Hand-over after the visit to a chain of physiotherapy and spa clinics

They can't find enough therapists for long heat-massage sessions. They want a massage robot on a cart: a six-axis arm on a wheeled cabinet, with a radio-frequency treatment head, two cameras and a touchscreen. Staff roll it from room to room, and the client lies on a couch in front of it.

- 100 machines a year. Build cost at most 20,000 euro each, including the tools' share.
- The client's back lies 700 mm above the floor. The middle of the head must get at least 600 mm past the front of the cart.
- The arm's tool face is ISO 9409-1-50-4-M6, since they will buy other heads. It carries 5 kg, counting everything fitted to it. The treatment head comes off by hand for cleaning.
- It presses with 20 to 80 N and must cut out before 160 N.
- Skin under the head never gets above 43 °C.
- Staff and client can each stop it. After a stop or a power cut, one person frees the client within 10 s.
- It passes doors of 800 x 2,000 mm, takes at most 1,050 mm of floor lengthways, and weighs at most 130 kg, as one person pushes it.
- IEC 60601-1 applies. It must not tip under a side push of 150 N at a height of 1.5 m, at work or while being moved.
- 230 V through a C14 inlet, 1,500 W at most.
- Oil and disinfectant get everywhere. A spill in the storage cabinet must not reach the electrics. The cabinet's sides are see-through, in the chain's amber.

We are a machining and sheet-metal shop. Our tumbler takes nothing longer than about 300 mm, so bigger edges mean hand work, and we have no money for large moulds.

---

**From the couch back to the shoulder**

The electrodes end 91 mm below the tool face, which lies 94 mm below the wrist's axis. For a back at 700 mm the wrist is therefore at 885 mm. The shoulder is at 1,008 mm, with an upper arm of 408 and a forearm of 376. The wrist gets √(784² − 123²) = 774 mm ahead of the shoulder, and the last axis 102 mm further. The shoulder stands 324 mm ahead of the cart's middle and the cart ends at 477: 324 + 774 + 102 − 477 = 723 mm.

**What each axis must hold**

J2 is worst with the arm level and the tool turned outward. From estimated link masses: 9.7 × 0.20 + 3.8 × 0.62 + 1.9 × 0.78 + 1.6 × 0.87 + payload 5 × 0.96 = 12.0 kg m, or 117 N m. J4 carries the payload at 0.177 m, if its centre lies 50 mm beyond the tool face.

| Axis | Needs, N m | Gear, rated / peak, N m |
|---|---|---|
| J1 (117 × sin 30°) | 59 | 140 / 204 |
| J2 | 117 | 140 / 204 |
| J3 | 49 | 140 / 204 |
| J4 | 10 | 14 / 36 |
| J5 | 7 | 14 / 36 |
| J6, skin friction | 1 | 14 / 36 |

The motors just match the gears: 2 N m × 101 × 0.7 = 141 N m, and 0.24 × 101 × 0.6 = 14.5 N m. The gears' crossed rollers carry the tilting loads. J1's see about 130 N m from weight against a catalogue 258. J4's see up to 140 N × 0.21 m = 29 N m from a push at the head against 74.

**Choices weighed**

| Question | Taken | What loses, and why |
|---|---|---|
| Joint sizes | Two, three joints of each | All large: the wrist's gears add 3 × 1.36 kg at about 0.82 m, 33 N m, and J2 needs 150 of its 140. All small: 14 N m against 117. |
| First axis | Leans 30° to the client | Upright still reaches about 665 mm. The lean buys nearly 60 mm and costs J1 its gravity load. |
| Standing | Four feet on outriggers | Ballast: with the arm aside, the castors alone need (150 × 1.5 / 9.81 + 12.0) / 0.189 = 185 kg, over the limit. |
| Head's lead | Outside, in a hose | Through the wrist: a 9.5 mm plug beside a 4 mm harness needs 13.5 mm, and the bore is 11.5. |
| Freeing the client | Drives lift the head, on a battery | Opening brakes by hand: J2's 117 N m at 0.96 m drops 122 N on the client. |
| Housings | Sand cast | Die casting: two dies for 300 pieces a year each. |
| Cowl | Vacuum formed | Injection moulding: a mould over 800 mm tall for 100 pieces a year. |

The cost aim settles the last two rows, and is why joints of one size share nearly all their pieces.

**One stack along each joint's axis**

Each joint is a T-shaped housing, 122 or 80 mm across. From the output inward come flange, hollow strain wave gear, frameless motor, rear bearing, spring-applied brake, encoders and drive board. A cable tube turns with the output, bore 22 or 11.5 mm, and passes a harness of 6 or 4 mm. It also carries the output encoder's ring back to the board end, so one reader serves both rings. The reading gap is 0.4 mm; a shim chosen at assembly sets the motor ring's.

**Joining links with few screws in sight**

A 103.9 mm spigot enters a 104 mm socket, clocked by a radial pin and held by eight radial M4. A two-part band covers the heads. The small seams work alike, with M3. The upper tube is 90 mm with a 4 mm wall. The forearm is 70 mm with a 6 mm wall, as its spigots are threaded.

**Keeping skin under 43 °C**

Current runs between neighbouring electrodes, so the skin in the gaps heats too. Eight electrodes of 16 mm on a 62 mm circle leave gaps of 7.7 mm, and each gap holds a 7 mm window with an infrared sensor behind it. A probe in each electrode reads its tip. The generator runs only while all sixteen readings arrive and stay below 41.5 °C. The head's sensing circuit is isolated from the generator's side.

A six-axis force sensor sits on the tool face. The 140 N trip, sideways at the electrodes, gives 140 × 0.079 = 11 N m of its 20. Below it a coupling holds the head by two thumb screws.

**A narrow cart that carries a long arm**

A 10 mm base plate carries a welded pedestal of four 30 x 4 mm square tubes. Some 140 N m at its top puts 140 / 0.082 / 2 = 850 N on a post, about 2 MPa. The heavy electrical units lie mostly on the side away from the arm. A gasketed lid closes the deck's hatch above them, but gaps of 1 to 1.5 mm round the pedestal are still open. A mast and boom hold the upper camera just under door height; the second camera rides on the wrist.

For the side push, the feet stand 300 mm either side of the middle and the castors 213 mm. A foot carries at most some 750 N, 175 mm outside its outrigger's last screws: 750 × 175 / ((65 − 9) × 10² / 6) = 141 MPa beside the screw hole, 60% of the steel's yield. The pedestal's panels are aluminium, since steel sides and back weigh 2.5 kg more and would take the machine past 130 kg.

**What each process asks of the shape**

| Pieces | Material | Process and its demands |
|---|---|---|
| Housings, elbow | aluminium A356 | Sand cast on one core, cast walls from 3.5 mm; seats milled |
| Sleeves, shields, flanges, arm base, coupling, head body | aluminium 6061-T6 | Turned; matching registers in one chucking |
| Arm tubes | aluminium 6061-T6 | Drawn tube, ends turned |
| Rotor shafts | steel C45 | Turned, ground |
| Joint caps | ABS | Small injection moulds, drafted |
| Head nose; electrodes | ABS; stainless 304 | Turned; nose also milled |
| Base plate, pedestal frame | mild steel S235 | Laser cut or sawn; frame welded |
| Pedestal sides, back and front | aluminium 5052-H32 | Laser cut, powder coated |
| Grilles | aluminium 5052-H32 | Punched, rolled; one piece fits both sides |
| Deck, top | aluminium 6061-T6 | Laser cut, 6 mm |
| Cowl, skirt | ABS | Vacuum formed, 2.5 mm, drafted |
| Cabinet sides | acrylic | Laser cut; corners bent hot |
| Camera link | PA12 | Printed from powder |

Bought: gears, motors, bearings, brakes, encoders, force sensor, cameras, screen, castors, feet and the units in the bay.

**Leads, stops and release**

Motor power, control power and CAN run inside the arm. The hose carries the head's lead and the wrist camera's. Two stops work a safety relay: it disables the generator at once, has the drives brake, and cuts their power 0.3 s later. A release button then lets the battery feed the drives, which draw the head back 150 mm at 30 mm/s, in 5 s. No brake opens before its drive holds the joint.

**Building and service**

1. Base plate, castors, feet, pedestal, electrics, skirt.
2. Joints, built and run singly, then joined on the bench while their leads are threaded.
3. The finished arm, onto two dowels and four M8 bolts from above. The cowl slides in under it, and a cover shuts its slot.
4. Cabinet, screen, mast, tool.

A drive board comes out from under its cap, a joint at its bands, and the bay's units through the door and lid.

**Check against the brief**

The boom's swing, the arm's folded pose, the deck's seal, the feet's interlock and the end stops of J1 to J3 aren't yet in the model that follows, and hold up its release.

| Target | Verdict |
|---|---|
| 600 mm past the cart | Met, 723 mm |
| 5 kg, ISO tool face | Met; J2 uses 117 of 140 N m |
| Head off by hand | Met, two thumb screws and a push-pull plug |
| 20 to 80 N, cut-out before 160 N | 80 N takes 80 × 0.102 = 8 of J4's 14 N m. Trip set at 140 N; steadiness and overshoot to be tested |
| Skin below 43 °C | To be tested |
| Stops for staff and client | Met, a button on the cart's top and a hand-held one |
| Client freed in 10 s | 5 s by design; to be tested |
| Door 800 x 2,000 mm | Met: about 1,950 mm high, 681 mm wide over the outriggers and 642 mm over castor pedals turned outward |
| Floor length 1,050 mm | Met, 954 mm at the floor; the boom and its camera overhang the front by 284 mm, from about 1,770 mm up, where they can strike a tall person's head. Safe moving is missed there: the boom must swing back over the cart, and its pivot, a catch that brings the camera back to its place and the lead's turn have to be worked out. The arm as drawn overhangs by 545 mm, so it needs a folded pose for moving |
| 130 kg | To be weighed. The pieces add up to 127.5 kg and the leads to some 2 kg, which leaves about 0.5 kg. Below 122 kg the side push would no longer be met |
| 150 N push, at work | To be tested, as the sum has only 7% in hand on unweighed parts, with the arm fully aside: the centre of mass lies 12 mm off the middle, so feet at 300 mm hold (127 × 0.288 − 12.0) × 9.81 / 1.5 = 161 N. Feet at 212 mm, close to the base plate, would hold 88 N |
| 150 N push, being moved | Likewise open, with 5% in hand; if it falls short, the castors must move out on a wider base plate. With the arm parked ahead and the rear castors turned inward: 127 × 9.81 × 0.189 / 1.5 = 157 N. Castors 19 mm further in would hold 141 N. With the arm aside it is only 78 N, so the arm must be parked ahead before the feet are raised. Nothing in the model enforces that yet: an interlock has to be worked out |
| 1,500 W | Not shown yet: the controller caps the drives at 900 W. At some 95% for the transformer and 90% for the units behind it, the machine draws (900 + 150 + 200) / 0.95 / 0.90 = 1,462 W; uncapped it would be 1,350 / 0.95 / 0.90 = 1,579 W. The efficiencies are estimates, so the draw at the inlet is to be tested, and the cap lowered if it is too high |
| IEC 60601-1 electrical, slopes and thresholds | To be tested |
| Spills | Missed as drawn: the deck's gaps round the pedestal let them into the bay, and need a seal or raised rim |
| Oil and disinfectant | Not shown: alcohol can craze acrylic, and oil can crack stressed ABS. The clinics must name their agents for trials |
| See-through amber sides | Met, tinted acrylic |
| 20,000 euro | Not costed; pieces and tools must be priced before release. Served by shared joints, sand castings and formed covers |

The joints have no mechanical end stops, so the controller limits travel. It also keeps J1 and J2 clear of mast and cowl, and holds J1 to 25° on the hose's side. If it fails, the arm can crush someone against the mast, so J1 to J3 must get fixed stops. That need is missed: their place and their strength at full speed have to be worked out. I accept one trade-off: base plate, grilles, pedestal panels, mast and other long pieces exceed the tumbler and are dressed by hand.

design.py (build123d, millimetres) builds the pieces and their assembly, and ends with product, the parts list, where each made piece names the folder of its shop programs. Its other words: bodies: what moves as one, the first standing still; joins: how the copies of a body hold; joints: a tree, each at 0 in the pose drawn; stops: copies that meet at the end of a range; couples: gears, screws, belts and cables; cables: drawn only; order: each copy with the way it comes from, and how far; show: about six seconds of the product at work; yearly: how many are made in a year; spec: the ratings, loads, sizes and flows of such a product; drives: what moves each axis; tools: tool points with their payload; unit: two parts of one bought reducer or screw. Part 1 of 5:

FILE: design.py
"""Cart-mounted massage robot: a six-axis arm on a wheeled cabinet, with a radio-frequency head, two cameras and a screen."""

import functools
import math
from bisect import bisect
from collections import defaultdict, namedtuple
from itertools import accumulate
from types import SimpleNamespace

from build123d import *


# ---------------------------------------------------------------- Arm: axes and links
SHOULDER = Vector(324, 0, 1008)  # where J1 meets J2
BASE_TILT = 30  # J1 leans toward the client
UPPER_ARM, UPPER_LEAN = 408, 24.5
FOREARM, FORE_RISE = 376, 8.5
FLANGE_REACH = 94  # J5 to the tool flange
TRAVEL = 175  # each joint, either way from the straight arm
RATIO = 100

FIT = 0.04  # play of a pilot or of a bonded seat
LEAD = 0.5  # lead-in chamfers
BAND_T = 1.5  # seam bands
BOARD_T = 1.6
GASKET_T, GASKET_GAP = 3, 2  # foam under the caps, free and squeezed
BEARING_W, SHIELD_T, END_FLOAT = 7, 2, 0.6  # the rear bearing's outer ring slides in its seat to where the shaft sets it, and is bonded there
TUBE_BEARING_W, TUBE_LIP = 4, 1.5  # the cable tube stands on a lip in the flange
CARRIER_T, READER_DROP, CHIP_T, READ_GAP, TRACK_T = 1.6, 1, 1, 0.4, 1.6  # the encoders' carrier, reader and rings
SHIM_T = 0.8  # under the motor's ring: chosen from 0 to 1.6 in steps of 0.1, by gauging the shaft's end from the standoffs, so that the gap holds to 0.1
PILOT_WALL, PILOT_PLAY = 1.5, 0.06  # the carrier's skirt, which the end shield's rim centres
MOTOR_LEAD, BRAKE_LEAD = 110, 270  # angles at which the leads rise to the drive board
KEY_ANGLE, KEY_Z = 45, 4  # a radial pin clocks each spigot, in a slot under the band
SIGNAL_WIRE, SIGNAL_MOUTHS = 0.8, (19, 10.5)  # thin cores, and the mouths of the small board's two sockets for them
MICRO_FIT_PEGS, MR30_PINS = (3, 4.65, 10.7), (1.9, 13.25)  # holes of the large board's sockets: diameter, distance behind the mouth, pitch

# A joint's frame: z runs from the housing's output end to its cap, and the branch points along +x.
LARGE = SimpleNamespace(
    name="Large", od=122, wall=4, length=147, mid=63, gap=3, rim=118, slant=11, blend=4,
    branch=116, branch_len=80, band=14,
    cap_top=3.8, cap_taper=4, cap_round=4, rib_pitch=7.4, rib_gap=3.2, rib_depth=2, label=(42, 64),
    socket=104, socket_play=0.1, socket_m=4, socket_n=8, socket_screw=10, band_screw=5, pin=4, key=8, key_out=4,
    seat=16, sleeve=93.6, sleeve_flange=4, ring=12, gear_screw=20, out_screw=10, out_pin=10,
    gear=SimpleNamespace(size=25, od=115, flange=9, pcd=102, n=12, m=4, body=90, depth=27.5, out_z=21, length=55.5,
                         bore=29, shaft=35, out_d=76, out_pcd=57, in_d=42, in_pcd=35.5, in_depth=4.5, grams=(1428, 420, 200)),
    motor=SimpleNamespace(od=85, stack=23, length=34, gap_d=63, bore=52, rim=2.2, torque=2, amps=(12, 18), z=51, grams=(291, 170, 191)),
    bearing=(50, 65), bearing_z=81, shaft_bore=43, shaft_end=105.7, shaft_collar=54, shaft_seat=53.5, shaft_screw=("Cap", 3, 8),
    brake=SimpleNamespace(od=80, t=14, pcd=74, torque=3, screw=20, grams=(250, 45)),
    tube=(24.8, 22), tube_stock=25, tube_bearing=(25, 32), output_ring=(28, 40), reader=68,
    post_r=43.8, post_m=3, post_n=4, posts=(20, 12), studs=(8, 6), cap_screw=8, board=104, board_bore=26,
    notch=8, plug_notch=13, bus_in=36, bus_out=23, motor_mouth=35, plug=8, plug_z=4.5, pin_pitch=3.5, reader_mouth=(-46, 0),
    rated=140, peak=204, speed=150, harness=6, wire=2, bush=7.5)
SMALL = SimpleNamespace(
    name="Small", od=80, wall=3.5, length=108, mid=44.5, gap=4, rim=77, slant=13, blend=2.5,
    branch=76, branch_len=54, band=10,
    cap_top=3, cap_taper=1.5, cap_round=3, rib_pitch=5.5, rib_gap=2.4, rib_depth=1.5, label=(20, 34),
    socket=65, socket_play=0.06, socket_m=3, socket_n=8, socket_screw=8, band_screw=5, pin=3, key=6, key_out=3,
    seat=12, sleeve=57.6, sleeve_flange=3, ring=9, gear_screw=16, out_screw=8, out_pin=8,
    gear=SimpleNamespace(size=14, od=74, flange=7, pcd=64, n=8, m=3, body=54, depth=26, out_z=19, length=52.5,
                         bore=14, shaft=18, out_d=45, out_pcd=34, in_d=27, in_pcd=19.5, in_depth=5.5, grams=(483, 142, 68)),
    motor=SimpleNamespace(od=50, stack=8, length=16, gap_d=35, bore=27, rim=1.6, torque=0.24, amps=(2, 5), z=47, grams=(40, 43, 33)),
    bearing=(25, 37), bearing_z=60, shaft_bore=14, shaft_end=77.7, shaft_collar=30, shaft_seat=80.3, shaft_screw=("Low", 3, 40),
    brake=SimpleNamespace(od=47, t=9, pcd=42.5, torque=0.4, screw=14, grams=(65, 12)),
    tube=(12.7, 11.5), tube_stock=13.5, tube_bearing=(15, 21), output_ring=(16, 25), reader=42,
    post_r=26.3, post_m=2.5, post_n=3, posts=(18, 6), studs=(6, 5), cap_screw=6, board=68, board_bore=14.5,
    notch=5, plug_notch=5, bus_in=26, bus_out=12, motor_mouth=22.5, plug=2.5, plug_z=1.6, pin_pitch=4, reader_mouth=(-28, -10),
    rated=14, peak=36, speed=180, harness=4, wire=1.3, bush=5.5)
for s in (LARGE, SMALL):  # the stack along a joint's axis
    s.floor = s.seat + s.sleeve_flange
    s.out_face = s.seat - s.gear.out_z
    s.in_face = s.out_face - 1 + s.gear.length
    s.pin_out = s.out_pin - 1.5 * s.pin  # how far the dowels stand out of the gear
    s.spigot_end = -s.gap - s.band
    s.spigot, s.collar = s.socket - s.socket_play, s.socket + 4
    s.groove = s.branch - 2 * BAND_T
    s.sleeve_end = s.bearing_z + BEARING_W
    s.ring_bore = s.sleeve + 0.4
    s.sleeve_mouth = s.motor.od - 2 * s.motor.rim + 0.8
    s.shield_top = s.sleeve_end + SHIELD_T
    s.shield_rim = s.sleeve + 3
    s.ring_seat = s.shaft_end + SHIM_T
    s.carrier_d = s.shield_rim + 2 * PILOT_WALL
    s.carrier_z = s.shield_top + s.posts[0]
    s.carrier_top = s.carrier_z + CARRIER_T
    s.reader_z = s.carrier_z - READER_DROP
    s.track_z = s.reader_z - CHIP_T - READ_GAP
    s.hub_end = s.carrier_top + TUBE_BEARING_W
    s.tube_start, s.tube_end = s.spigot_end + TUBE_LIP, s.carrier_top - 1 - END_FLOAT
    s.tube_seat, s.tube_bore = s.tube[0] + FIT, s.tube[1]
    s.board_z = s.carrier_top + s.posts[1]
    s.post_top = s.board_z + BOARD_T + s.posts[1]
    s.cap_seat = s.post_top + s.cap_screw - 4
    s.lead_z = s.motor.z + (s.motor.stack + s.motor.length) / 2 - 2
    s.post_angle = 180 / s.post_n
    s.brake_mouth = s.board / 2 - s.notch - 2
    s.notches = {0: s.plug_notch, BRAKE_LEAD: s.notch}  # the first passes the harness's plug
SHAFT_FLAT = 1  # drives the brake's hub
PIN_SLOT_ROOM = 2  # along the slots for the gear's dowels, which slide into it on retainer, so that no press loads its bearing

BASE_D, BASE_FLATS, BASE_T, BASE_H = 170, 140, 12, 44  # the arm's base, under the cowl
BASE_PCD, BASE_DOWELS, BASE_BORE = 140, 150, 72  # four M8 and two dowels
BASE_PIN, BASE_SLOT_TURN = 6, 165  # one dowel locates the base in a reamed hole; the other, at this angle, only clocks it, in a radial slot
BASE_SLOT = BASE_PIN + PIN_SLOT_ROOM, BASE_PIN + FIT  # length and width
UPPER_TUBE, UPPER_WALL, FITTING_H, FITTING_LIP = 90, 4, 12, 2
UPPER_SEAT, BOND_PLAY = 89, 0.15  # the tube's ends are turned, and leave room for the adhesive
FORE_TUBE, FORE_WALL, FORE_SEAL = 70, 6, 2
SEAL_STRETCH, LIP_PRESS = 0.99, 0.3  # the rubber rings are drawn as they are moulded
ELBOW_MID, ELBOW_BRANCH, ELBOW_TOP = 56, 72, 99
CAMERA_CAP_END, CAMERA_CAP_WALL = 125, 4
STRAP_AT, STRAP_TURN, FORE_STRAP_AT, HOSE_D = 250, 35, 290, 19

# Tool stack, measured from the flange's face. The flange is ISO 9409-1-50-4-M6.
TOOL_D, ISO_PCD, ISO_PILOT, ISO_DOWEL = SMALL.branch, 50, 31.5, 6
ISO_BOSS, ISO_DEPTH, TOOL_FLOOR, TOOL_POCKET, TOOL_BORE = 63, 6, 12, 58, 18
SENSOR_T, SENSOR_PCD, SENSOR_PILOT = 12, 40, (20, 2)
COUPLING_PLAY = 0.1  # on its pilot in the sensor, so that pilot and pin go in together
COUPLING_D, COUPLING_END, COUPLING_FLOOR, COUPLING_BORE, LOCK_Z, LOCK_TURN = 84, 30, 18, 56, 24, 47
HEAD_PLAY, HEAD_PIN, HEAD_PIN_AT = 0.25, (4, 20), (15, 45)  # one pin clocks sensor, coupling and head: its size, radius and angle
NECK_D, HEAD_D, HEAD_TOP, HEAD_END, HEAD_BORE, HEAD_PCD = 70, 108, 46, 62, 102, 91
HEAD_ROOF, NECK_BORE, NECK_FLOOR = HEAD_TOP + 6, NECK_D - 10, COUPLING_END + 4
NOSE_D, NOSE_TIP_D, NOSE_END, NOSE_FLOOR, NOSE_BORE = 104, 84, 79, 72, 82
NOSE_SEAL, NOSE_GROOVE = (99, 1.5), (99.6, 58, 2)  # the O-ring in the head's seam, and its groove's root, start and width
NOSE_WELL, INSERT, SEALING_WASHER = (44, 2.5), (4, 5.7), 0.5  # room for the parts under the board; the nose's screws sit in inserts and on nylon
ELECTRODES, ELECTRODE_PCD, ELECTRODE_D, ELECTRODE_H = 8, 62, 16, 12
SHANK_D, SHANK_PLAY, O_RING, WASHER_T = 8, 0.15, (8, 1.5), 0.5  # the electrodes' shanks reach the board, so that nothing clamps plastic
FACE_SEAT = (12, 1.1)  # an O-ring's seat under each electrode
PROBE_THREAD, PROBE_LENGTH, PROBE_HEAD = 8, 19, 5  # a thermistor probe holds each electrode, and reads it 2 behind its tip
SKIN_SENSOR, WINDOW, SIGHT_D = (3, 3, 1), (7, 1), 6  # an infrared sensor looks into each gap between two electrodes, where the current runs
SIGHT_R = ELECTRODE_PCD / 2 * math.cos(math.pi / ELECTRODES)
HEAD_BOARD, PROBE_SOCKET_R, RF_TURN, RF_MOUTH, SOCKET_H = 81, 19, 180, 30, 4.3  # the head board and its sockets
ISOLATOR_BOARD, ISOLATOR_POST_R, ISOLATOR_POST, ISOLATOR_SOCKETS = 54, 23, 6, (-16, 17)  # the board in the neck
PLUG_R, PLUG_TURN, PLUG_D, PLUG_H = 43, 112, 9.5, 17
SOCKET_LENGTH, SOCKET_POCKET = 17.5, (10, 67.5)  # behind its flange; the width and floor of its pocket in the nose

# ---------------------------------------------------------------- Cart
WHEEL_D, WHEEL_W, CASTOR_H, CASTOR_TRAIL = 100, 32, 132, 38
CASTOR_X, CASTOR_Y, CASTOR_PLATE, CASTOR_HOLES = 278, 213, (90, 66), (70, 46)
PLATE_T, PLATE_W, PLATE_REAR, PLATE_FRONT, PLATE_SWEEP, PLATE_R = 10, 494, -382, 402, 5, (55, 80)
FLOOR = CASTOR_H + PLATE_T  # top of the base plate
FOOT_X, FOOT_Y, FOOT_D, FOOT_LIFT, STUD_TOP = 437, 300, 78, 30, 165
EAR_R, OUTRIGGER_T, OUTRIGGER_IN, OUTRIGGER_OUT, BOSS_D, BOSS_H = 40, 10, 337, 402, 20, 24
OUTRIGGER_SCREWS = [(358, y) for y in (-125, -45, 45, 125)]
SKIRT_H, SKIRT_T, SKIRT_DRAFT, SKIRT_GAP = 54, 2.5, 3, 3
BAY_W, BAY_REAR, BAY_FRONT, BAY_R, BAY_TOP, GRILLE_T = 385, -360, 240, (25, 50), 341, 1.5
BAY_POST, BAY_POST_X, REAR_POST_Y, BAY_SCREW = 20, (-322, 179), 100, 26
SLOT, SLOT_PITCH, SLOT_ROWS, SIDE_SLOTS, FRONT_SLOTS, SIDE_FIELD_X = (8, 3.5), (11, 6.5), 26, 43, 5, -70
REAR_PLATE_W, REAR_PLATE_T, FAN, FAN_T, FAN_HOLES, FAN_Y, FAN_Z, INLET_Z = 224, 3, 80, 25, 71.5, 43, 293, 224
DECK_T, AMBER_T, AMBER_H, AMBER_REAR, AMBER_SPLIT, AMBER_END = 6, 5, 560, -303, 146, 122
DECK, ROOF = BAY_TOP + DECK_T, BAY_TOP + DECK_T + AMBER_H
TOP_REAR, TAB_W, TAB_X, MIDDLE_TAB, TAB_Y, CLIP = -312, 10, (-288, 128), -72, 133, (20, 12, 1.5)
CABINET_POST, CABINET_POSTS, BEAM = 20, [(-280, -130), (-280, 130), (165, 0)], (30, 40)
DOOR_W, DOOR_GAP, PIVOT_Y, HANDLE_Y, HANDLE_Z, HANDLE_PITCH = 368, 4, 170, -168, 800, 64
DOOR_PLAY = 0.9  # end play at the upper pivot, for the posts' length and the leaf's growth when warm
HATCH, HATCH_X, LID_LAP, LID_T = (392, 330), -58, 14, 3  # the way through the deck to the bay, over every unit's screws
STOP_AT, RELEASE_AT = (150, 135), (95, 135)  # the stop button and the button that lifts the head off, behind the arm

TUBE, TUBE_WALL, POST_X, POST_Y = 30, 4, (221, 303), 58  # pedestal frame
PEDESTAL_FOOT, PEDESTAL_FOOT_T, ARM_PLATE, ARM_PLATE_T = (196, 330), 10, (-86, 85), 12
PEDESTAL_SCREWS = [(x, y) for x in (212, 310) for y in (-26, 26)]
PEDESTAL_W, PANEL_T, PANEL_FRONT, HEAD_REAR, HEAD_STEP, PANEL_SCREWS = 2 * POST_Y + TUBE, 1.5, 345, 184, 822, (368, 790)
COWL_W, COWL_T, COWL_LIP, COWL_CORNER, COWL_DRAFT, COWL_REAR, COWL_DROP = 280, 2.5, 20, 6, 2, 192, 6.2
# The cowl in level sections: height, x of its edges, x of its crest, and how full the crown is (2: a parabola).
COWL_ROWS = [(150, 386, 394, 2), (400, 369, 392, 2), (600, 355, 389, 2), (760, 344, 386, 2), (830, 339, 384, 2.1), (865, 335, 382, 2.4),
             (885, 329, 378, 2.8), (897, 324, 371, 3.2)]
COWL_TOP_ROWS = [(906, 44, 3.8), (914, 36, 4.6), (926, 26, 5), (950, 24, 5), (1030, 24, 5)]  # on the slope: height, crown, fullness
COWL_BAR, COWL_BAR_Z, COWL_STAND, COWL_SCREW_R, HOSE_R, HOSE_WAY = 10, 225, 45, 76, 76, 14
RING_Z, RING_X, RING_D, RING_W, RING_T, LAND_D = 750, 391, 106, 5, 2, 132
MAST, MAST_Y, MAST_Z, MAST_HOLDS = 25, 164, (450, 1688), (480, 740)
MAST_HEAD, MAST_HEAD_Z, MAST_HEAD_SCREWS = 35, (1583, 1720), (1648, 1672)
BOOM, BOOM_Z, BOOM_LEN, BOOM_RISE, BOOM_WALL = (20, 30), 1697, 462, 30, 2
BOOM_CAMERA, BOOM_CAMERA_AT, CAMERA_PITCH = (26, 90, 26), (748, 1874), 45
SCREEN, SCREEN_AT, SCREEN_TURN, SCREEN_BASE, VESA = (355, 222, 12), Vector(-242, -52, 1228), 43, (-280, -22), 75

# ---------------------------------------------------------------- Threads, holes and outlines
PITCH = {2.5: 0.45, 3: 0.5, 4: 0.7, 5: 0.8, 6: 1, 8: 1.25, 10: 1.5}
TAP_DRILL = {2.5: 2.05, 3: 2.5, 4: 3.3, 5: 4.2, 6: 5, 8: 6.8, 10: 8.5}
CLEAR = {2.5: 2.9, 3: 3.4, 4: 4.5, 5: 5.5, 6: 6.6, 8: 9, 10: 11}
PLUG_M, GLAND_M, HOSE_M, RELEASE_M = 9, 12, 20, 19  # the glands' threads are those of EN 60423
FINE_PITCH = {PLUG_M: 0.5, GLAND_M: 1.5, HOSE_M: 1.5, RELEASE_M: 1}
X, Y, Z = Vector(1, 0, 0), Vector(0, 1, 0), Vector(0, 0, 1)
UP = (Align.CENTER, Align.CENTER, Align.MIN)
SIDES = (-1, 1)

# A drilled hole: depth is that of the full diameter; sink: a 90 degree countersink; recess: a counterbore (d, depth).
Bore = namedtuple("Bore", "at along d depth tap thread sink recess ream pitch", defaults=(0, 0, 0, None, False, 0))


def sin(degrees):
    return math.sin(math.radians(degrees))


def cos(degrees):
    return math.cos(math.radians(degrees))


def tan(degrees):
    return math.tan(math.radians(degrees))


def polar(r, angle, z=0):
    return Vector(r * cos(angle), r * sin(angle), z)


def spaced(count, start=0):
    return [start + k * 360 / count for k in range(count)]


def circle_of(pcd, count, z, start=0):
    return [polar(pcd / 2, angle, z) for angle in spaced(count, start)]


def frame(origin, z_dir=Z, x_dir=None):
    return Location(Plane(origin=origin, z_dir=z_dir, x_dir=x_dir))


def tapped(at, along, m, thread):
    return Bore(Vector(at), along, TAP_DRILL[m], round(thread + 2 * PITCH[m], 1), m, thread)


def tapped_through(at, along, m, wall):
    return tapped(at, along, m, round(wall + 2.5 * PITCH[m], 1))


def fine_tapped(at, along, m, wall):
    pitch = FINE_PITCH[m]
    return Bore(Vector(at), along, m - pitch, wall + 5 * pitch, m, wall + 3 * pitch, pitch=pitch)


def clear(at, along, m, wall, sunk=False, recess=0):
    """A screw's clearance hole: plain, countersunk for ISO 10642 or counterbored for ISO 4762."""
    return Bore(Vector(at), along, CLEAR[m], wall + 1, sink=2.3 * m * sunk, recess=(1.5 * m + 2, recess) if recess else None)


def pin_hole(at, along, d, depth, tight=False):
    """Reamed for a dowel: H7, or P7 where it is pressed."""
    return Bore(Vector(at), along, d - 0.02 * tight, depth, ream=True)


def outline(points, plane=Plane.XY):
    """A face through corners (u, v); a third number rounds that corner."""
    face = Face(Wire.make_polygon([p[:2] for p in points]))
    for p in points:
        if len(p) > 2 and p[2]:
            face = face.fillet_2d(p[2], [face.vertices().sort_by_distance((p[0], p[1], 0))[0]])
    return plane * (face if face.normal_at().Z > 0 else -face)


def half_section(points):
    """The (r, z) outline of a round piece."""
    return outline(points, Plane.XZ)


def ring_section(bore, od, z0, z1):
    return half_section([(bore / 2, z0), (od / 2, z0), (od / 2, z1), (bore / 2, z1)])


def both_sides(points):
    """An outline that is symmetric about the first axis, from its half."""
    return [*points, *[(p[0], -p[1], *p[2:]) for p in points[::-1] if p[1]]]


def strip(path, t):
    """Corners of the section of a bent sheet, from its middle line (u, v, middle radius)."""
    left, right = [], []
    for k, p in enumerate(path):
        ways = [(Vector(b[:2]) - Vector(a[:2])).normalized() for a, b in zip(path[max(k - 1, 0):], path[max(k, 1):k + 2])]
        normal = Z.cross(ways[0] + ways[-1]).normalized()
        shift = normal * (t / 2 / normal.dot(Z.cross(ways[0])))
        turn = math.copysign(t / 2, ways[0].cross(ways[-1]).Z)
        left.append((p[0] + shift.X, p[1] + shift.Y, p[2] - turn if len(p) > 2 else 0))
        right.append((p[0] - shift.X, p[1] - shift.Y, p[2] + turn if len(p) > 2 else 0))
    return left + right[::-1]


@functools.cache
def hole_shape(d, depth, tap, thread, sink, recess, *_):
    r = (tap or d) / 2
    mouth = [(recess[0] / 2, 0), (recess[0] / 2, recess[1]), (r, recess[1])] if recess else [(sink / 2, 0), (r, sink / 2 - r)] if sink else [(r, 0)]
    step = [(r, thread), (d / 2, thread)] if tap else []
    return Solid.revolve(half_section([(0, 0), *mouth, *step, (d / 2, depth), (0, depth + 0.3 * d)]), 360, Axis.Z)


def drill(bores):
    """Cuts a list of holes in the part that is being built."""
    for kind in dict.fromkeys(b[2:] for b in bores):
        with Locations(*[frame(b.at, b.along) for b in bores if b[2:] == kind]):
            add(hole_shape(*kind), mode=Mode.SUBTRACT)


def moved(bores, place):
    return [b._replace(at=point(place, b.at), along=way(place, b.along)) for b in bores]


def point(place, at):
    return (place * Pos(Vector(at))).position


def way(place, along):
    return point(place, along) - place.position


def make_turned(profile, bores=()):
    with BuildPart() as piece:
        revolve(half_section(profile), Axis.Z)
        drill(bores)
    return piece.part


def make_ring(bore, od, z0, z1, broken=0):
    with BuildPart() as ring:
        revolve(ring_section(bore, od, z0, z1), Axis.Z)
        if broken:
            chamfer(ring.edges().filter_by(GeomType.CIRCLE), broken)
    return ring.part


def make_plate(blank, t, bores=()):
    with BuildPart() as plate:
        extrude(blank, amount=t, dir=Z)
        drill(bores)
    return plate.part


# ---------------------------------------------------------------- The axes
J1_AXIS = Vector(sin(BASE_TILT), 0, cos(BASE_TILT))
UPPER_WAY = Vector(sin(UPPER_LEAN), 0, cos(UPPER_LEAN))
FORE_WAY = Vector(cos(FORE_RISE), 0, sin(FORE_RISE))
ELBOW_AT = SHOULDER + UPPER_WAY * UPPER_ARM
SEAM_Y = -LARGE.branch_len - LARGE.gap
WRIST = SMALL.mid + SMALL.gap + SMALL.branch_len  # J4 to J5, and J5 to J6
WRIST_AT = ELBOW_AT + FORE_WAY * FOREARM + Y * (ELBOW_MID - LARGE.branch_len)

J1 = frame(SHOULDER - J1_AXIS * LARGE.mid, J1_AXIS, -Y)
J2 = frame(SHOULDER + Y * SEAM_Y, -Y, UPPER_WAY)
J3 = frame(ELBOW_AT + Y * SEAM_Y, -Y, -UPPER_WAY)
J4 = frame(WRIST_AT - Y * SMALL.mid, Y, -FORE_WAY)
J5 = frame(WRIST_AT - Y * WRIST + X * SMALL.mid, -X, Y)
J6 = frame(WRIST_AT - Y * WRIST + X * WRIST - Z * SMALL.mid, Z, -X)
ELBOW = frame(ELBOW_AT - Y * LARGE.branch_len, Y, FORE_WAY)
TOOL_FACE = SMALL.mid - FLANGE_REACH
TOOL = frame(point(J6, Z * TOOL_FACE), -Z, X)
ARM_BASE = frame(J1.position, J1_AXIS, Y.cross(J1_AXIS))  # x runs down the slope
BASE_FOOT = -LARGE.gap - BASE_H


# ---------------------------------------------------------------- Joint housings and elbow
def socket_place(s):
    """The mouth of a housing's branch: z points out of it, x toward the cap."""
    return frame((s.branch_len, 0, s.mid), X, Z)


ELBOW_MOUTH = frame((0, 0, 0), -Z, X)
ELBOW_SOCKET = frame((ELBOW_BRANCH, 0, ELBOW_MID), X, Z)


def rim_plane(s, lift=0):
    return Plane(origin=(0, 0, s.rim), x_dir=(cos(s.slant), 0, sin(s.slant)), z_dir=(-sin(s.slant), 0, cos(s.slant))).offset(lift)


def socket_angles(s):
    return spaced(s.socket_n, 180 / s.socket_n)


HEAD_SUNK = 0.3  # the sockets' screws lie below the band


def socket_holes(s):
    """Radial screws into the spigot, and one for each half of the band that hides them."""
    wall = (s.groove - s.socket) / 2
    return [*[Bore(polar(s.groove / 2, a, -s.band / 2), polar(-1, a), CLEAR[s.socket_m], wall + 1, sink=2.24 * s.socket_m + 2 * HEAD_SUNK) for a in socket_angles(s)],
            *[tapped_through(polar(s.groove / 2, a, -s.band / 2), polar(-1, a), 3, wall) for a in spaced(2)]]


def key_hole(s, shoulder, depth, way_in=1):
    """For a spigot's radial pin; way_in is -1 where the spigot points up the piece's z."""
    angle = way_in * KEY_ANGLE
    return pin_hole(polar(s.spigot / 2, angle, shoulder - way_in * KEY_Z), polar(-1, angle), s.pin, depth, tight=True)


def spigot_holes(s, shoulder):
    thread = s.socket_screw + HEAD_SUNK - (s.groove - s.socket) / 2 + 1.5 * PITCH[s.socket_m]
    return [tapped(polar(s.spigot / 2, a, shoulder - s.band / 2), polar(-1, a), s.socket_m, thread) for a in socket_angles(s)]


def key_slot(s):
    """Width and depth."""
    return s.pin + FIT, KEY_Z + s.pin / 2 + 0.5


def cut_key_slot(s, place):
    with Locations(place * Rot(0, 0, KEY_ANGLE) * Pos(s.socket / 2, 0, 0)):
        Box(s.branch - s.socket, *key_slot(s), align=(Align.CENTER, Align.CENTER, Align.MAX), mode=Mode.SUBTRACT)


def machine_socket(s, place):
    """The bore that takes a spigot, the rebate for the band, and the slot for the spigot's pin."""
    r = s.socket / 2
    revolve(place * half_section([(0, 0), (r + LEAD, 0), (r, -LEAD), (r, -s.band - 1), (0, -s.band - 1)]), Axis(place), mode=Mode.SUBTRACT)
    revolve(place * ring_section(s.groove, s.branch + 6, -s.band, 0), Axis(place), mode=Mode.SUBTRACT)
    cut_key_slot(s, place)
    drill(moved(socket_holes(s), place))


def crotch(part):
    """The seam where a branch meets its barrel."""
    return [e for e in part.edges() if e.geom_type == GeomType.BSPLINE]


@functools.cache
def housing_skin(s_name):
    s = SIZES[s_name]
    with BuildPart() as skin:
        Cylinder(s.od / 2, s.length, align=UP, rotation=(0, 0, 180))
        with Locations(frame((0, 0, s.mid), X, Z)):
            Cylinder(s.branch / 2, s.branch_len, align=UP)
        fillet(crotch(skin), s.blend)
    return skin.part


@functools.cache
def housing_core(s_name):
    """The cored room: the barrel above the ring that carries the gear, and the passage through the branch."""
    s = SIZES[s_name]
    top = s.floor + s.ring
    with BuildPart() as core:
        with Locations(frame((0, 0, s.mid), X, Z)):
            Cylinder(s.socket / 2 - 2, s.branch_len + 30, align=UP)
        Cylinder(s.od / 2 + 0.5, top + 1, align=UP, mode=Mode.SUBTRACT, rotation=(0, 0, 180))
        revolve(Rot(0, 0, 180) * half_section([(0, -30), (s.sleeve / 2 - 2, -30), (s.sleeve / 2 - 2, top), (s.od / 2 - s.wall, top, 3),
                                               (s.od / 2 - s.wall, s.length + 15), (0, s.length + 15)]), Axis.Z)
    return core.part


def gear_seat_holes(s):
    thread = s.gear_screw - s.gear.flange - s.sleeve_flange + 1.2
    return [tapped(at, Z, s.gear.m, thread) for at in circle_of(s.gear.pcd, s.gear.n, s.floor, 180 / s.gear.n)]


def make_housing(s):
    with BuildPart() as housing:
        add(housing_skin(s.name))
        add(housing_core(s.name), mode=Mode.SUBTRACT)
        split(bisect_by=rim_plane(s), keep=Keep.BOTTOM)
        mouth = s.gear.od / 2 + 0.05
        revolve(half_section([(0, 0), (mouth + LEAD, 0), (mouth, LEAD), (mouth, s.floor), (s.ring_bore / 2, s.floor),
                              (s.ring_bore / 2, s.floor + s.ring + 0.5), (0, s.floor + s.ring + 0.5)]), Axis.Z, mode=Mode.SUBTRACT)
        drill(gear_seat_holes(s))
        machine_socket(s, socket_place(s))
    return housing.part


def elbow_profile(wall=0):
    r = LARGE.branch / 2
    return [(0, 0), (r - wall, 0), (r - wall, 24, 60 - wall), (r - 14 - wall, ELBOW_TOP - wall, 38 - wall), (0, ELBOW_TOP - wall)]


@functools.cache
def elbow_skin():
    with BuildPart() as skin:
        revolve(Rot(0, 0, 180) * half_section(elbow_profile()), Axis.Z)
        with Locations(frame((0, 0, ELBOW_MID), X, Z)):
            Cylinder(SMALL.branch / 2, ELBOW_BRANCH, align=UP)
        fillet(crotch(skin), 3)
    return skin.part


@functools.cache
def elbow_core():
    with BuildPart() as core:
        revolve(Rot(0, 0, 180) * half_section(elbow_profile((LARGE.branch - LARGE.socket) / 2 + 2)), Axis.Z)
        with Locations((0, 0, -30)):
            Cylinder(LARGE.socket / 2 - 2, 30, align=UP, rotation=(0, 0, 180))
        with Locations(frame((0, 0, ELBOW_MID), X, Z)):
            Cylinder(SMALL.socket / 2 - 2, ELBOW_BRANCH + 30, align=UP)
    return core.part


def make_elbow():
    with BuildPart() as elbow:
        add(elbow_skin())
        add(elbow_core(), mode=Mode.SUBTRACT)
        machine_socket(LARGE, ELBOW_MOUTH)
        machine_socket(SMALL, ELBOW_SOCKET)
    return elbow.part


BAND_ARC, BAND_PLAY, BAND_MARGIN = 179, 0.05, 0.3


def make_band(s):
    """Half of the band round a socket, in the socket's frame."""
    with BuildPart() as band:
        revolve(Rot(0, 0, -BAND_ARC / 2) * ring_section(s.groove + 2 * BAND_PLAY, s.branch + 2 * BAND_PLAY, BAND_MARGIN - s.band, -BAND_MARGIN), Axis.Z, BAND_ARC)
        drill([clear((s.branch / 2 + BAND_PLAY, 0, -s.band / 2), -X, 3, BAND_T)])
    return band.part


# ---------------------------------------------------------------- Inside a joint
JOURNAL_TIGHT = 0.014  # m5 under the bearing


def post_points(s, z):
    return circle_of(2 * s.post_r, s.post_n, z, s.post_angle)


def sleeve_profile(s):
    pilot, stator, mouth = (s.gear.body + FIT) / 2, (s.motor.od + 0.05) / 2, s.sleeve_mouth / 2
    gear_end, shoulder = s.seat + s.gear.depth + 1, s.motor.z + s.motor.stack
    return [(pilot + LEAD, s.seat), (s.gear.od / 2, s.seat), (s.gear.od / 2, s.floor), (s.sleeve / 2, s.floor), (s.sleeve / 2, s.sleeve_end - LEAD),
            (s.sleeve / 2 - LEAD, s.sleeve_end), (mouth, s.sleeve_end), (mouth, shoulder), (stator, shoulder), (stator, gear_end + LEAD),
            (stator + LEAD, gear_end), (pilot, gear_end), (pilot, s.seat + LEAD)]


def sleeve_holes(s):
    return [*[clear(at, Z, s.gear.m, s.sleeve_flange) for at in circle_of(s.gear.pcd, s.gear.n, s.seat, 180 / s.gear.n)],
            *[tapped(at, -Z, s.post_m, s.studs[0] - SHIELD_T + 1) for at in post_points(s, s.sleeve_end)],
            Bore(polar(s.sleeve / 2, MOTOR_LEAD, s.lead_z + 1), polar(-1, MOTOR_LEAD), s.bush, 8)]  # the motor's leads


LEAD_SLOT = 3  # the motor's wires are laid down it into their hole once the housing is on


def lead_slot_depth(s):
    return s.sleeve_end - s.lead_z - s.bush / 2 + 0.5


def make_sleeve(s):
    with BuildPart() as sleeve:
        revolve(half_section(sleeve_profile(s)), Axis.Z)
        drill(sleeve_holes(s))
        with Locations(Rot(0, 0, MOTOR_LEAD) * Pos(s.sleeve / 2, 0, s.sleeve_end)):
            Box(2 * (s.sleeve - s.sleeve_mouth), LEAD_SLOT, lead_slot_depth(s), align=(Align.CENTER, Align.CENTER, Align.MAX), mode=Mode.SUBTRACT)
    return sleeve.part


def make_lead_bush(s):
    return make_ring(3 * s.wire + 0.3, s.bush - FIT, s.sleeve_mouth / 2, s.sleeve / 2 - 0.3)


def shaft_profile(s, grinding_stock=0):
    pilot, rotor, journal = (s.gear.in_d + FIT) / 2, (s.motor.bore - FIT) / 2, (s.bearing[0] + JOURNAL_TIGHT) / 2 + grinding_stock
    start, shoulder = s.in_face - 4.5, s.motor.z - 2
    cup = [(s.shaft_bore / 2, s.shaft_seat), (s.gear.bore / 2, s.shaft_seat)] if s.shaft_bore > s.gear.bore else []
    return [(pilot + 0.3, start), (s.shaft_collar / 2, start), (s.shaft_collar / 2, shoulder), (rotor, shoulder), (rotor, s.bearing_z), (journal, s.bearing_z),
            (journal, s.shaft_end - 0.3), (journal - 0.3, s.shaft_end), (s.shaft_bore / 2, s.shaft_end), *cup,
            (s.gear.bore / 2, s.in_face), (pilot, s.in_face), (pilot, start + 0.3)]


def shaft_holes(s):
    return [Bore(at, Z, 3.2, min(s.shaft_seat, s.shaft_end) - s.in_face + 1) for at in circle_of(s.gear.in_pcd, 3, s.in_face)]


def make_rotor_shaft(s):
    with BuildPart() as shaft:
        revolve(half_section(shaft_profile(s)), Axis.Z)
        drill(shaft_holes(s))
        with Locations((SHAFT_FLAT - s.bearing[0] / 2, 0, s.shield_top)):
            Box(5, s.od, s.length, align=(Align.MAX, Align.CENTER, Align.MIN), mode=Mode.SUBTRACT)
    return shaft.part


def shield_profile(s):
    seat, spigot, lip, rim = (s.bearing[1] + FIT) / 2, (s.sleeve_mouth - FIT) / 2, s.bearing[1] / 2 - 2, s.shield_rim / 2
    return [(seat + LEAD, s.bearing_z), (spigot - LEAD, s.bearing_z), (spigot, s.bearing_z + LEAD), (spigot, s.sleeve_end), (rim, s.sleeve_end),
            (rim, s.shield_top), (lip, s.shield_top), (lip, s.sleeve_end + END_FLOAT), (seat, s.sleeve_end + END_FLOAT), (seat, s.bearing_z + LEAD)]


def brake_points(s, z):
    return circle_of(s.brake.pcd, 3, z)


def shield_holes(s):
    return [*[Bore(at, -Z, s.post_m + 0.2, SHIELD_T + 0.5) for at in post_points(s, s.shield_top)],
            *[tapped_through(at, -Z, s.post_m, BEARING_W + SHIELD_T) for at in brake_points(s, s.shield_top)]]


def make_end_shield(s):
    return make_turned(shield_profile(s), shield_holes(s))


def gear_side(s):
    """A flange from its bore out, over the face toward its gear: the harness's rounded mouth, the cable tube's lip and seat,
    relief for the input shaft, pilot, room for the gear's body."""
    tube, relief, pilot, room = s.tube_seat / 2, s.gear.shaft / 2 + 1, (s.gear.out_d + FIT) / 2, s.gear.body / 2 + 1
    floor = s.out_face - 1.5
    return [(s.tube_bore / 2, s.spigot_end, 1), (s.tube_bore / 2, s.tube_start), (tube, s.tube_start), (tube, floor - LEAD), (tube + LEAD, floor),
            (relief, floor), (relief, s.out_face), (pilot, s.out_face), (pilot, s.out_face + 0.7),
            (room, s.out_face + 0.7), (room, -LEAD), (s.collar / 2, -LEAD), (s.collar / 2, -s.gap)]


def flange_profile(s):
    spigot = s.spigot / 2
    return [*gear_side(s), (spigot, -s.gap), (spigot, s.spigot_end + 1), (spigot - 1, s.spigot_end)]


def out_seat(s):
    """Where the heads of the output screws bear."""
    return s.out_face - s.out_screw / 2


def out_holes(s, face):
    return [clear(at, Z, s.gear.m, s.out_face - face, recess=out_seat(s) - face) for at in circle_of(s.gear.out_pcd, s.gear.n, face)]


def out_pin_angles(s):
    """Two dowels between the output's screws, not opposite, so that a flange goes on one way only."""
    return 180 / s.gear.n, 180 - 180 / s.gear.n


def out_pin_points(s):
    return [polar(s.gear.out_pcd / 2, angle, s.out_face) for angle in out_pin_angles(s)]


def out_pin_slot(s):
    """Length, width and depth. The pilot centres a flange, and the dowels only clock it, in radial slots."""
    return s.pin + PIN_SLOT_ROOM, s.pin + FIT, s.pin_out + 0.5


def cut_out_pin_slots(s):
    length, width, depth = out_pin_slot(s)
    with BuildSketch(Plane.XY.offset(s.out_face), mode=Mode.PRIVATE) as slots:
        with Locations(*[Rot(0, 0, angle) * Pos(s.gear.out_pcd / 2, 0) for angle in out_pin_angles(s)]):
            SlotOverall(length, width)
    extrude(slots.sketch, amount=-depth, mode=Mode.SUBTRACT)


def flange_holes(s):
    """All but the counterbored ones."""
    return [*spigot_holes(s, -s.gap), key_hole(s, -s.gap, s.key - s.key_out + 0.8)]


def make_output_flange(s):
    with BuildPart() as flange:
        revolve(half_section(flange_profile(s)), Axis.Z)
        drill(out_holes(s, s.spigot_end) + flange_holes(s))
        cut_out_pin_slots(s)
    return flange.part


def cable_tube_profile(s, ground=True):
    """Ground outside, so that it runs true. It is bonded into its flange on the bench, and then passes the rotor dry."""
    bore, tip, r = s.tube_bore / 2, s.tube[0] / 2 - LEAD / 2, (s.tube[0] if ground else s.tube_stock) / 2
    taper = 2 * (r - tip)
    return [(bore, s.tube_start), (tip, s.tube_start), (r, s.tube_start + taper), (r, s.tube_end - taper), (tip, s.tube_end), (bore, s.tube_end)]


def make_cable_tube(s):
    return make_turned(cable_tube_profile(s))


def make_gear_housing(s):
    """The gear is drawn as it sits in the joint. Its housing holds the flexspline and the outer race of the crossed rollers."""
    g = s.gear
    inner = [(g.shaft / 2 + 0.45, s.seat + g.depth), (g.shaft / 2 + 0.45, s.seat - 2), (g.out_d / 2 + 0.45, s.seat - 2), (g.out_d / 2 + 0.45, s.out_face + 1)]
    outer = [(g.body / 2 - 0.8, s.out_face + 1), (g.body / 2, s.out_face + 1.8), (g.body / 2, s.seat - g.flange), (g.od / 2, s.seat - g.flange), (g.od / 2, s.seat),
             (g.body / 2, s.seat), (g.body / 2, s.seat + g.depth - 0.8), (g.body / 2 - 0.8, s.seat + g.depth)]
    with BuildPart() as case:
        revolve(half_section(inner + outer), Axis.Z)
        with Locations(*circle_of(g.pcd, g.n, s.seat - g.flange, 180 / g.n)):
            Cylinder(g.m / 2 + 0.25, g.flange, align=UP, mode=Mode.SUBTRACT)
    return case.part


def make_gear_output(s):
    g = s.gear
    with BuildPart() as output:
        revolve(ring_section(g.shaft + 0.9, g.out_d, s.out_face, s.seat - 2.3), Axis.Z)
        chamfer(output.faces().sort_by(Axis.Z)[0].outer_wire().edges(), 0.2)
        with Locations(*circle_of(g.out_pcd, g.n, s.out_face)):
            Cylinder(g.m / 2, 1.5 * g.m, align=UP, mode=Mode.SUBTRACT)
        with Locations(*out_pin_points(s)):
            Cylinder(s.pin / 2 + 0.01, s.out_pin - s.pin_out, align=UP, mode=Mode.SUBTRACT)
    return output.part


def make_gear_input(s):
    g, neck = s.gear, s.seat + s.gear.depth + 0.4
    with BuildPart() as shaft:
        revolve(half_section([(g.bore / 2, s.out_face - 1), (g.shaft / 2, s.out_face - 1), (g.shaft / 2, neck), (g.in_d / 2, neck),
                              (g.in_d / 2, s.in_face), (g.bore / 2, s.in_face)]), Axis.Z)
        with Locations(*circle_of(g.in_pcd, 6, s.in_face - g.in_depth)):
            Cylinder(1.5, g.in_depth, align=UP, mode=Mode.SUBTRACT)
    return shaft.part


def make_stator(s):
    m = s.motor
    with BuildPart() as stack:
        revolve(ring_section(m.gap_d, m.od, m.z, m.z + m.stack), Axis.Z)
        with Locations((0, 0, m.z)), PolarLocations(m.gap_d / 2, 18):
            Box(2.4, 1.2, m.stack, align=UP, mode=Mode.SUBTRACT)  # slot mouths
    return stack.part


def make_windings(s):
    m = s.motor
    tall, outer, inner = (m.length - m.stack) / 2, m.od / 2 - m.rim, m.gap_d / 2 + 1.3
    with BuildPart() as windings:
        for z, out in ((m.z, -tall), (m.z + m.stack, tall)):
            revolve(half_section([(inner, z), (outer, z), (outer, z + out, 1.5), (inner, z + out, 1.5)]), Axis.Z)
    return windings.part


def make_rotor(s):
    m = s.motor
    with BuildPart() as rotor:
        revolve(ring_section(m.bore, m.gap_d - 1.2, m.z - 2, m.z + m.stack + 2), Axis.Z)
        with Locations((0, 0, m.z - 2)), PolarLocations(m.gap_d / 2 - 0.6, 20):
            Box(4, 0.5, m.stack + 4, align=UP, mode=Mode.SUBTRACT)  # between the magnets
    return rotor.part


def make_bearing_ring(size, width, outer):
    bore, od = size
    race = bore + 0.32 * (od - bore)
    return make_ring(*((race + 0.2, od) if outer else (bore, race)), 0, width, 0.3 if width > 5 else 0.15)


def make_brake(s):
    """Coil body with its springs, armature and cover plate; the disc runs in the slot."""
    hub, top, slot = s.bearing[0] / 2 + 3.5, s.shield_top + s.brake.t, s.brake.pcd / 2 - s.post_m / 2 - 1
    with BuildPart() as brake:
        revolve(half_section([(hub, s.shield_top), (s.brake.od / 2, s.shield_top), (s.brake.od / 2, top), (hub, top), (hub, top - 1.5),
                              (slot, top - 1.5), (slot, top - 3.7), (hub, top - 3.7)]), Axis.Z)
        drill([clear(at, -Z, s.post_m, s.brake.t) for at in brake_points(s, top)])
    return brake.part


def make_brake_disc(s):
    bore, top, rim = (s.bearing[0] + 0.06) / 2, s.shield_top + s.brake.t - 1.6, s.brake.pcd / 2 - s.post_m / 2 - 1.4
    with BuildPart() as disc:
        revolve(half_section([(bore, s.shield_top), (bore + 3, s.shield_top), (bore + 3, top - 2), (rim, top - 2), (rim, top), (bore, top)]), Axis.Z)
        with Locations((SHAFT_FLAT - bore, 0, s.shield_top)):  # the flat in its hub
            Box(SHAFT_FLAT + 0.2, 2 * math.sqrt(2 * bore * SHAFT_FLAT), top - s.shield_top, align=(Align.MAX, Align.CENTER, Align.MIN))
    return disc.part


def make_motor_ring(s):
    """Magnetic ring on the shim at the rotor shaft's end: bonded over the large shaft, and under the three screws of the small one."""
    top, r = s.track_z, s.bearing[0] / 2
    if s.shaft_seat < s.shaft_end:
        step, bore = s.shield_top + s.brake.t + 0.5, r + 0.03
        return make_turned([(bore, step - 1.5), (r + 2.5, step - 1.5), (r + 2.5, step), (r + 6, step), (r + 6, top), (r - 3, top), (r - 3, s.ring_seat), (bore, s.ring_seat)])
    return make_turned([(s.gear.bore / 2, s.ring_seat), (r + 6, s.ring_seat), (r + 6, top), (r + 1, top), (r + 1, s.shaft_seat), (s.gear.bore / 2, s.shaft_seat)],
                       [Bore(at, Z, 3.2, s.shaft_seat - s.ring_seat + 0.5) for at in circle_of(s.gear.in_pcd, 3, s.ring_seat)])


def shim_blank(s):
    with BuildSketch() as blank:
        Circle(s.bearing[0] / 2 - 0.1)
        Circle(s.shaft_bore / 2 + 0.1, mode=Mode.SUBTRACT)
        if s.shaft_seat > s.shaft_end:
            with Locations(*circle_of(s.gear.in_pcd, 3, 0)):
                Circle(1.6, mode=Mode.SUBTRACT)
    return blank.sketch


def make_encoder_shim(s):
    return make_plate(shim_blank(s), SHIM_T)


def make_output_ring(s):
    return make_ring(*s.output_ring, s.track_z - TRACK_T, s.track_z)


def hub_profile(s):
    """The head of the cable tube: seat and shoulder for the output's ring, journal and shoulder for the bearing, a rounded mouth for the harness.
    It slides on the tube to where its bearing sets it, and is bonded there."""
    low, seat, flange = s.track_z - TRACK_T, (s.output_ring[0] - FIT) / 2, s.output_ring[0] / 2 + 1
    journal, bore, socket, roof = (s.tube_bearing[0] + JOURNAL_TIGHT) / 2, s.tube_bore / 2, s.tube_seat / 2, s.tube_end + END_FLOAT
    return [(socket + LEAD, low), (seat, low), (seat, s.track_z), (flange, s.track_z), (flange, s.carrier_top - 0.5), (journal + 0.8, s.carrier_top - 0.5),
            (journal + 0.8, s.carrier_top), (journal, s.carrier_top), (journal, s.hub_end - 0.3), (journal - 0.3, s.hub_end), (bore, s.hub_end, 1),
            (bore, roof), (socket, roof), (socket, low + LEAD)]


def make_encoder_hub(s):
    return make_turned(hub_profile(s))


def carrier_profile(s):
    """Stands on the standoffs, with its skirt over the end shield's rim. The reader lies in its recess and the tube's bearing in its boss,
    so that one piece centres the tube and sets the output's reading gap."""
    rim, recess, seat, lip = s.carrier_d / 2, (s.reader + 0.1) / 2, (s.tube_bearing[1] + FIT) / 2, s.output_ring[0] / 2 + 1.5
    floor, roof, pilot, hem = s.reader_z + BOARD_T, s.carrier_top + 1, (s.shield_rim + PILOT_PLAY) / 2, s.sleeve_end - LEAD
    return [(lip, floor), (recess, floor), (recess, s.carrier_z), (pilot, s.carrier_z), (pilot, hem + LEAD), (pilot + LEAD, hem), (rim, hem),
            (rim, s.carrier_top), (recess + 1.5, s.carrier_top), (recess + 1.5, roof),
            (seat + 2, roof), (seat + 2, s.hub_end), (seat + 0.3, s.hub_end), (seat, s.hub_end - 0.3), (seat, s.carrier_top), (lip, s.carrier_top)]

def carrier_notches(s):
    """Angle and radius, in its rim: for the harness's plug, the brake's leads and the reader's tail."""
    tail = 180 - math.degrees(math.asin(2 * s.reader_mouth[1] / s.carrier_d))
    return {0: max(s.plug_notch - 1, 6), BRAKE_LEAD: 6, tail: 6}


def carrier_holes(s):
    return [Bore(at, Z, s.post_m + 0.1, CARRIER_T + 0.5) for at in post_points(s, s.carrier_z)]


def make_encoder_carrier(s):
    with BuildPart() as carrier:
        revolve(half_section(carrier_profile(s)), Axis.Z)
        drill(carrier_holes(s))
        for angle, r in carrier_notches(s).items():
            with Locations(polar(s.carrier_d / 2, angle, s.carrier_z)):
                Hole(r)
    return carrier.part


def make_reader(s):
    with BuildPart() as reader:
        revolve(ring_section(s.output_ring[0] + 3, s.reader, 0, BOARD_T), Axis.Z)
        with Locations((0, s.output_ring[1] / 2 - 1.5, -CHIP_T), (0, -s.bearing[0] / 2 - 3.5, -CHIP_T)):  # a sensor faces each ring
            Box(5, 2.8, CHIP_T, align=UP)
    return reader.part


def make_drive_board(s):
    with BuildPart() as board:
        with BuildSketch():
            Circle(s.board / 2)
            Circle(s.board_bore / 2, mode=Mode.SUBTRACT)
            with Locations(*post_points(s, 0)):
                Circle(s.post_m / 2 + 0.1, mode=Mode.SUBTRACT)
        extrude(amount=BOARD_T)
        for angle, r in s.notches.items():  # the leads come up here
            with Locations(polar(s.board / 2, angle)):
                Hole(r)
        if s is LARGE:
            peg, behind, pitch = MICRO_FIT_PEGS
            with Locations((s.bus_in - behind, 0), (-s.bus_out - behind, 0)), GridLocations(0, pitch, 1, 2):  # the harness's sockets
                Hole(peg / 2)
            with Locations((0, s.motor_mouth + MR30_PINS[1])), GridLocations(s.pin_pitch, 0, 3, 1):  # the motor's socket
                Hole(MR30_PINS[0] / 2)
    return board.part


GROMMET_LIP = 1
BOARD_GROMMETS = {"Large board grommet": (LARGE.board_bore, LARGE.harness), "Elbow board grommet": (LARGE.board_bore, SMALL.harness),
                  "Small board grommet": (SMALL.board_bore, SMALL.harness)}  # hole and lead


def make_board_grommet(hole, lead):
    """Slit, to go round the lead once its plugs have passed. It holds the jacket's end on the axis, so that the twist stays in the cable tube."""
    r, lip, top = hole / 2, GROMMET_LIP, BOARD_T + GROMMET_LIP
    with BuildPart() as grommet:
        revolve(half_section([(lead / 2, -lip, 0.8), (r, -lip), (r + 0.7, 0), (r, 0), (r, BOARD_T), (r + lip, BOARD_T), (r + lip, top, 0.8), (lead / 2, top, 0.8)]), Axis.Z)
        Box(0.2, hole, 4 * top, align=(Align.CENTER, Align.MIN, Align.CENTER), mode=Mode.SUBTRACT)
    return grommet.part


def make_standoff(m, af, length, stud):
    """Male-female, standing on z = 0."""
    with BuildPart() as standoff:
        with BuildSketch():
            RegularPolygon(af / 2, 6, major_radius=False)
        extrude(amount=length)
        with Locations((0, 0, -stud)):
            Cylinder(m / 2, stud, align=UP)
        with Locations((0, 0, length - standoff_thread(m, length))):
            Cylinder(m / 2, standoff_thread(m, length), align=UP, mode=Mode.SUBTRACT)
    return standoff.part


def standoff_thread(m, length):
    return min(2.5 * m, length - 1)


def make_seam_seal(s):
    """The dark ring at each seam: it is stretched on the flange's collar, and its thin slanting lip runs on the housing's end."""
    bore, rim, root = SEAL_STRETCH * s.collar / 2, s.od / 2 - 0.5, -1.6
    lip = [(rim - 3.2, root), (rim, LIP_PRESS - 0.45), (rim - 0.3, LIP_PRESS), (rim - 4.4, root)]
    return make_turned([(bore, -s.gap), (rim, -s.gap), (rim, root), *lip, (bore, root)])


# ---------------------------------------------------------------- Caps
CAP_WALL, CAP_DRAFT = 2.5, 0.8


def cap_profile(s, wall=0, top=0):
    r, low, knee = s.od / 2 - wall, s.rim - s.od / 4, s.rim + 8
    return [(0, low), (r + (s.rim - low) * tan(CAP_DRAFT), low), (r - (knee - s.rim) * tan(CAP_DRAFT), knee, 40),
            (r - s.cap_taper, s.length - top, max(s.cap_round - wall, 1)), (0, s.length - top)]


def cap_outside(s):
    """The cap as the cavity forms it: ribs round a plain label field, and the screws' holes."""
    field, recess = s.od / 2 - s.cap_taper - s.cap_round, s.post_m + 0.2
    with BuildPart() as outside:
        revolve(half_section(cap_profile(s)), Axis.Z)
        with BuildSketch(Plane.XY.offset(s.length)):
            with GridLocations(s.rib_pitch, 0, 2 * int(field / s.rib_pitch), 1):
                Rectangle(s.rib_gap, s.od)
            Circle(field, mode=Mode.INTERSECT)
            Rectangle(*s.label, mode=Mode.SUBTRACT)
            with Locations(*post_points(s, 0)):
                Circle(recess + 1.4, mode=Mode.SUBTRACT)
        extrude(amount=-s.rib_depth, mode=Mode.SUBTRACT)
        with Locations(*post_points(s, s.length)):
            Hole(CLEAR[s.post_m] / 2, s.length - s.post_top)
        with Locations(*post_points(s, s.cap_seat)):
            Cone(recess, recess + 10 * tan(CAP_DRAFT), 10, align=UP, mode=Mode.SUBTRACT)
    return outside.part


def cap_room(s):
    """The room under it, less the bosses that stand on the standoffs."""
    r, height = s.post_m + 1.6, s.length - s.post_top
    with BuildPart() as room:
        revolve(half_section(cap_profile(s, CAP_WALL, s.cap_top)), Axis.Z)
        with Locations(*post_points(s, s.post_top)):
            Cone(r, r + height * tan(2), height, align=UP, mode=Mode.SUBTRACT)
    return room.part


def make_cap(s):
    with BuildPart() as cap:
        add(cap_outside(s))
        add(cap_room(s), mode=Mode.SUBTRACT)
        split(bisect_by=rim_plane(s, GASKET_GAP), keep=Keep.TOP)
    return cap.part


GATE_RELIEF = 1  # a flat at either end of the gasket lies this far inside the cap's skin, clear of the gate's vestige


def gasket_blank(s):
    with BuildSketch() as blank:
        for r, mode in ((s.od / 2 - 0.3, Mode.ADD), (s.od / 2 - 3.3, Mode.SUBTRACT)):
            SlotOverall(2 * r / cos(s.slant), 2 * r - 0.3, mode=mode)
        Rectangle((s.od - 2 * GATE_RELIEF) / cos(s.slant), s.od, mode=Mode.INTERSECT)
    return blank.sketch


def make_gasket(s):
    return make_plate(gasket_blank(s), GASKET_T)


CAMERA_CAP_FLOOR = SMALL.post_top + SMALL.posts[0]
BRACKET_SCREWS, BRACKET_W, BRACKET_T = [(x, 24) for x in (-5, 5)], 42, 3
CAMERA_CAP_STEP = (2.5, 6)
LEAD_CLIPS = [(153, 86), (153, 112), (125, 112)]  # angle and height on the camera cap: two for the head's lead, one for the camera's
CLIP_EYE, CLIP_FOOT, HEAD_CABLE = Vector(0, -8, 4.5), 1.5, 5
STRAIN_RELIEF, RELIEF_EYE = (12, 18), Vector(0, -10, 6)


def camera_cap_profile():
    r, low, (inset, step) = SMALL.od / 2, SMALL.rim - 10, CAMERA_CAP_STEP
    return [(r - CAMERA_CAP_WALL, low), (r, low), (r, CAMERA_CAP_END - step), (r - inset, CAMERA_CAP_END - step), (r - inset, CAMERA_CAP_END, 3),
            (0, CAMERA_CAP_END), (0, CAMERA_CAP_FLOOR), (r - CAMERA_CAP_WALL, CAMERA_CAP_FLOOR)]


def camera_cap_holes():
    wall = CAMERA_CAP_END - CAMERA_CAP_FLOOR
    return [*[clear(at, -Z, SMALL.post_m, wall) for at in post_points(SMALL, CAMERA_CAP_END)],
            *[tapped_through((x, y, CAMERA_CAP_END), -Z, 3, wall) for x, y in BRACKET_SCREWS],
            *[tapped_through(polar(SMALL.od / 2, a, z), polar(-1, a), 3, CAMERA_CAP_WALL) for a, z in LEAD_CLIPS]]


def clip_place(angle, z):
    return frame(polar(SMALL.od / 2, angle, z), polar(1, angle), Z)


def make_lead_clip():
    """It stands on z = 0 round its screw, and the lead runs along x."""
    with BuildPart() as clip:
        with BuildSketch(Plane.YZ):
            with Locations((CLIP_EYE.Y, 0)):
                Rectangle(4.5 - CLIP_EYE.Y, CLIP_FOOT, align=Align.MIN)
            with Locations((CLIP_EYE.Y, CLIP_EYE.Z)):
                Circle(CLIP_EYE.Z - 0.2)
                Circle(HEAD_CABLE / 2, mode=Mode.SUBTRACT)
        extrude(amount=5, both=True)
        Hole(CLEAR[3] / 2)
    return clip.part


def make_strain_relief():
    """The last clip grips the lead: a barrel with a gland nut, on the same foot."""
    r, length = STRAIN_RELIEF[0] / 2, STRAIN_RELIEF[1]
    with BuildPart() as gland:
        with BuildSketch(Plane.YZ):
            with Locations((RELIEF_EYE.Y, 0)):
                Rectangle(4.5 - RELIEF_EYE.Y, CLIP_FOOT, align=Align.MIN)
        extrude(amount=5, both=True)
        Hole(CLEAR[3] / 2)
        with Locations(frame(RELIEF_EYE, X, Y)):
            Cylinder(r - 0.5, length)
        with BuildSketch(Plane.YZ.offset(-length / 2 + 2)):
            with Locations((RELIEF_EYE.Y, RELIEF_EYE.Z)):
                RegularPolygon(r, 6, major_radius=False)
        extrude(amount=4)
        with Locations(frame(RELIEF_EYE, X, Y)):
            Cylinder(HEAD_CABLE / 2, length, mode=Mode.SUBTRACT)
    return gland.part


def make_camera_cap():
    with BuildPart() as cap:
        revolve(half_section(camera_cap_profile()), Axis.Z)
        split(bisect_by=rim_plane(SMALL, GASKET_GAP), keep=Keep.TOP)
        drill(camera_cap_holes())
    return cap.part


WRIST_CAMERA, WRIST_CAMERA_Y, WRIST_CAMERA_Z = (42, 23, 42), 58, 93  # in J5's frame, where y is down; z of its side on the bracket
BRACKET_PATH = [(17, CAMERA_CAP_END + BRACKET_T / 2), (42, CAMERA_CAP_END + BRACKET_T / 2, 1.5 * BRACKET_T),
                (51, WRIST_CAMERA_Z + BRACKET_T / 2, 1.5 * BRACKET_T), (72, WRIST_CAMERA_Z + BRACKET_T / 2)]
CAMERA_SCREWS, CAMERA_SEAM = [(x, 66) for x in (-5, 5)], (28, 0.6)


def bracket_holes():
    """One hole passes the head of a cap's screw."""
    return [*[clear((x, y, CAMERA_CAP_END + BRACKET_T), -Z, 3, BRACKET_T) for x, y in BRACKET_SCREWS],
            clear(post_points(SMALL, CAMERA_CAP_END + BRACKET_T)[0], -Z, 5, BRACKET_T),
            *[clear((x, y, WRIST_CAMERA_Z + BRACKET_T), -Z, 3, BRACKET_T) for x, y in CAMERA_SCREWS]]


def make_camera_bracket():
    with BuildPart() as bracket:
        extrude(outline(strip(BRACKET_PATH, BRACKET_T), Plane.YZ), amount=BRACKET_W / 2, both=True)
        drill(bracket_holes())
    return bracket.part


def make_wrist_camera():
    w, h, d = WRIST_CAMERA
    with BuildPart() as camera:
        with Locations((0, WRIST_CAMERA_Y, WRIST_CAMERA_Z - d / 2)):
            Box(w, h, d)
        fillet(camera.edges().filter_by(Axis.X).group_by(Axis.Z)[0], h / 2 - 1)
        fillet(camera.edges().filter_by(Axis.Y).group_by(Axis.Z)[-1], 6)
        with BuildSketch(Plane.XY.offset(WRIST_CAMERA_Z - CAMERA_SEAM[0])):  # the seam of its rounded end cover
            with Locations((0, WRIST_CAMERA_Y)):
                Rectangle(w, h)
                Rectangle(w - 2 * CAMERA_SEAM[1], h - 2 * CAMERA_SEAM[1], mode=Mode.SUBTRACT)
        extrude(amount=-CAMERA_SEAM[1], mode=Mode.SUBTRACT)
        with Locations((-w / 2, WRIST_CAMERA_Y, WRIST_CAMERA_Z - d / 2)):  # USB socket
            Box(8, 8, 10, mode=Mode.SUBTRACT)
        with Locations(*[(x, y, WRIST_CAMERA_Z - 6) for x, y in CAMERA_SCREWS]):
            Cylinder(1.5, 6, align=UP, mode=Mode.SUBTRACT)
    return camera.part


def make_wrist_lens():
    with BuildPart() as lens:
        with Locations(frame((0, WRIST_CAMERA_Y + WRIST_CAMERA[1] / 2, WRIST_CAMERA_Z - WRIST_CAMERA[2] / 2), Y)):
            Cylinder(14, 3, align=UP)
            Cylinder(10, 7, align=UP)
    return lens.part
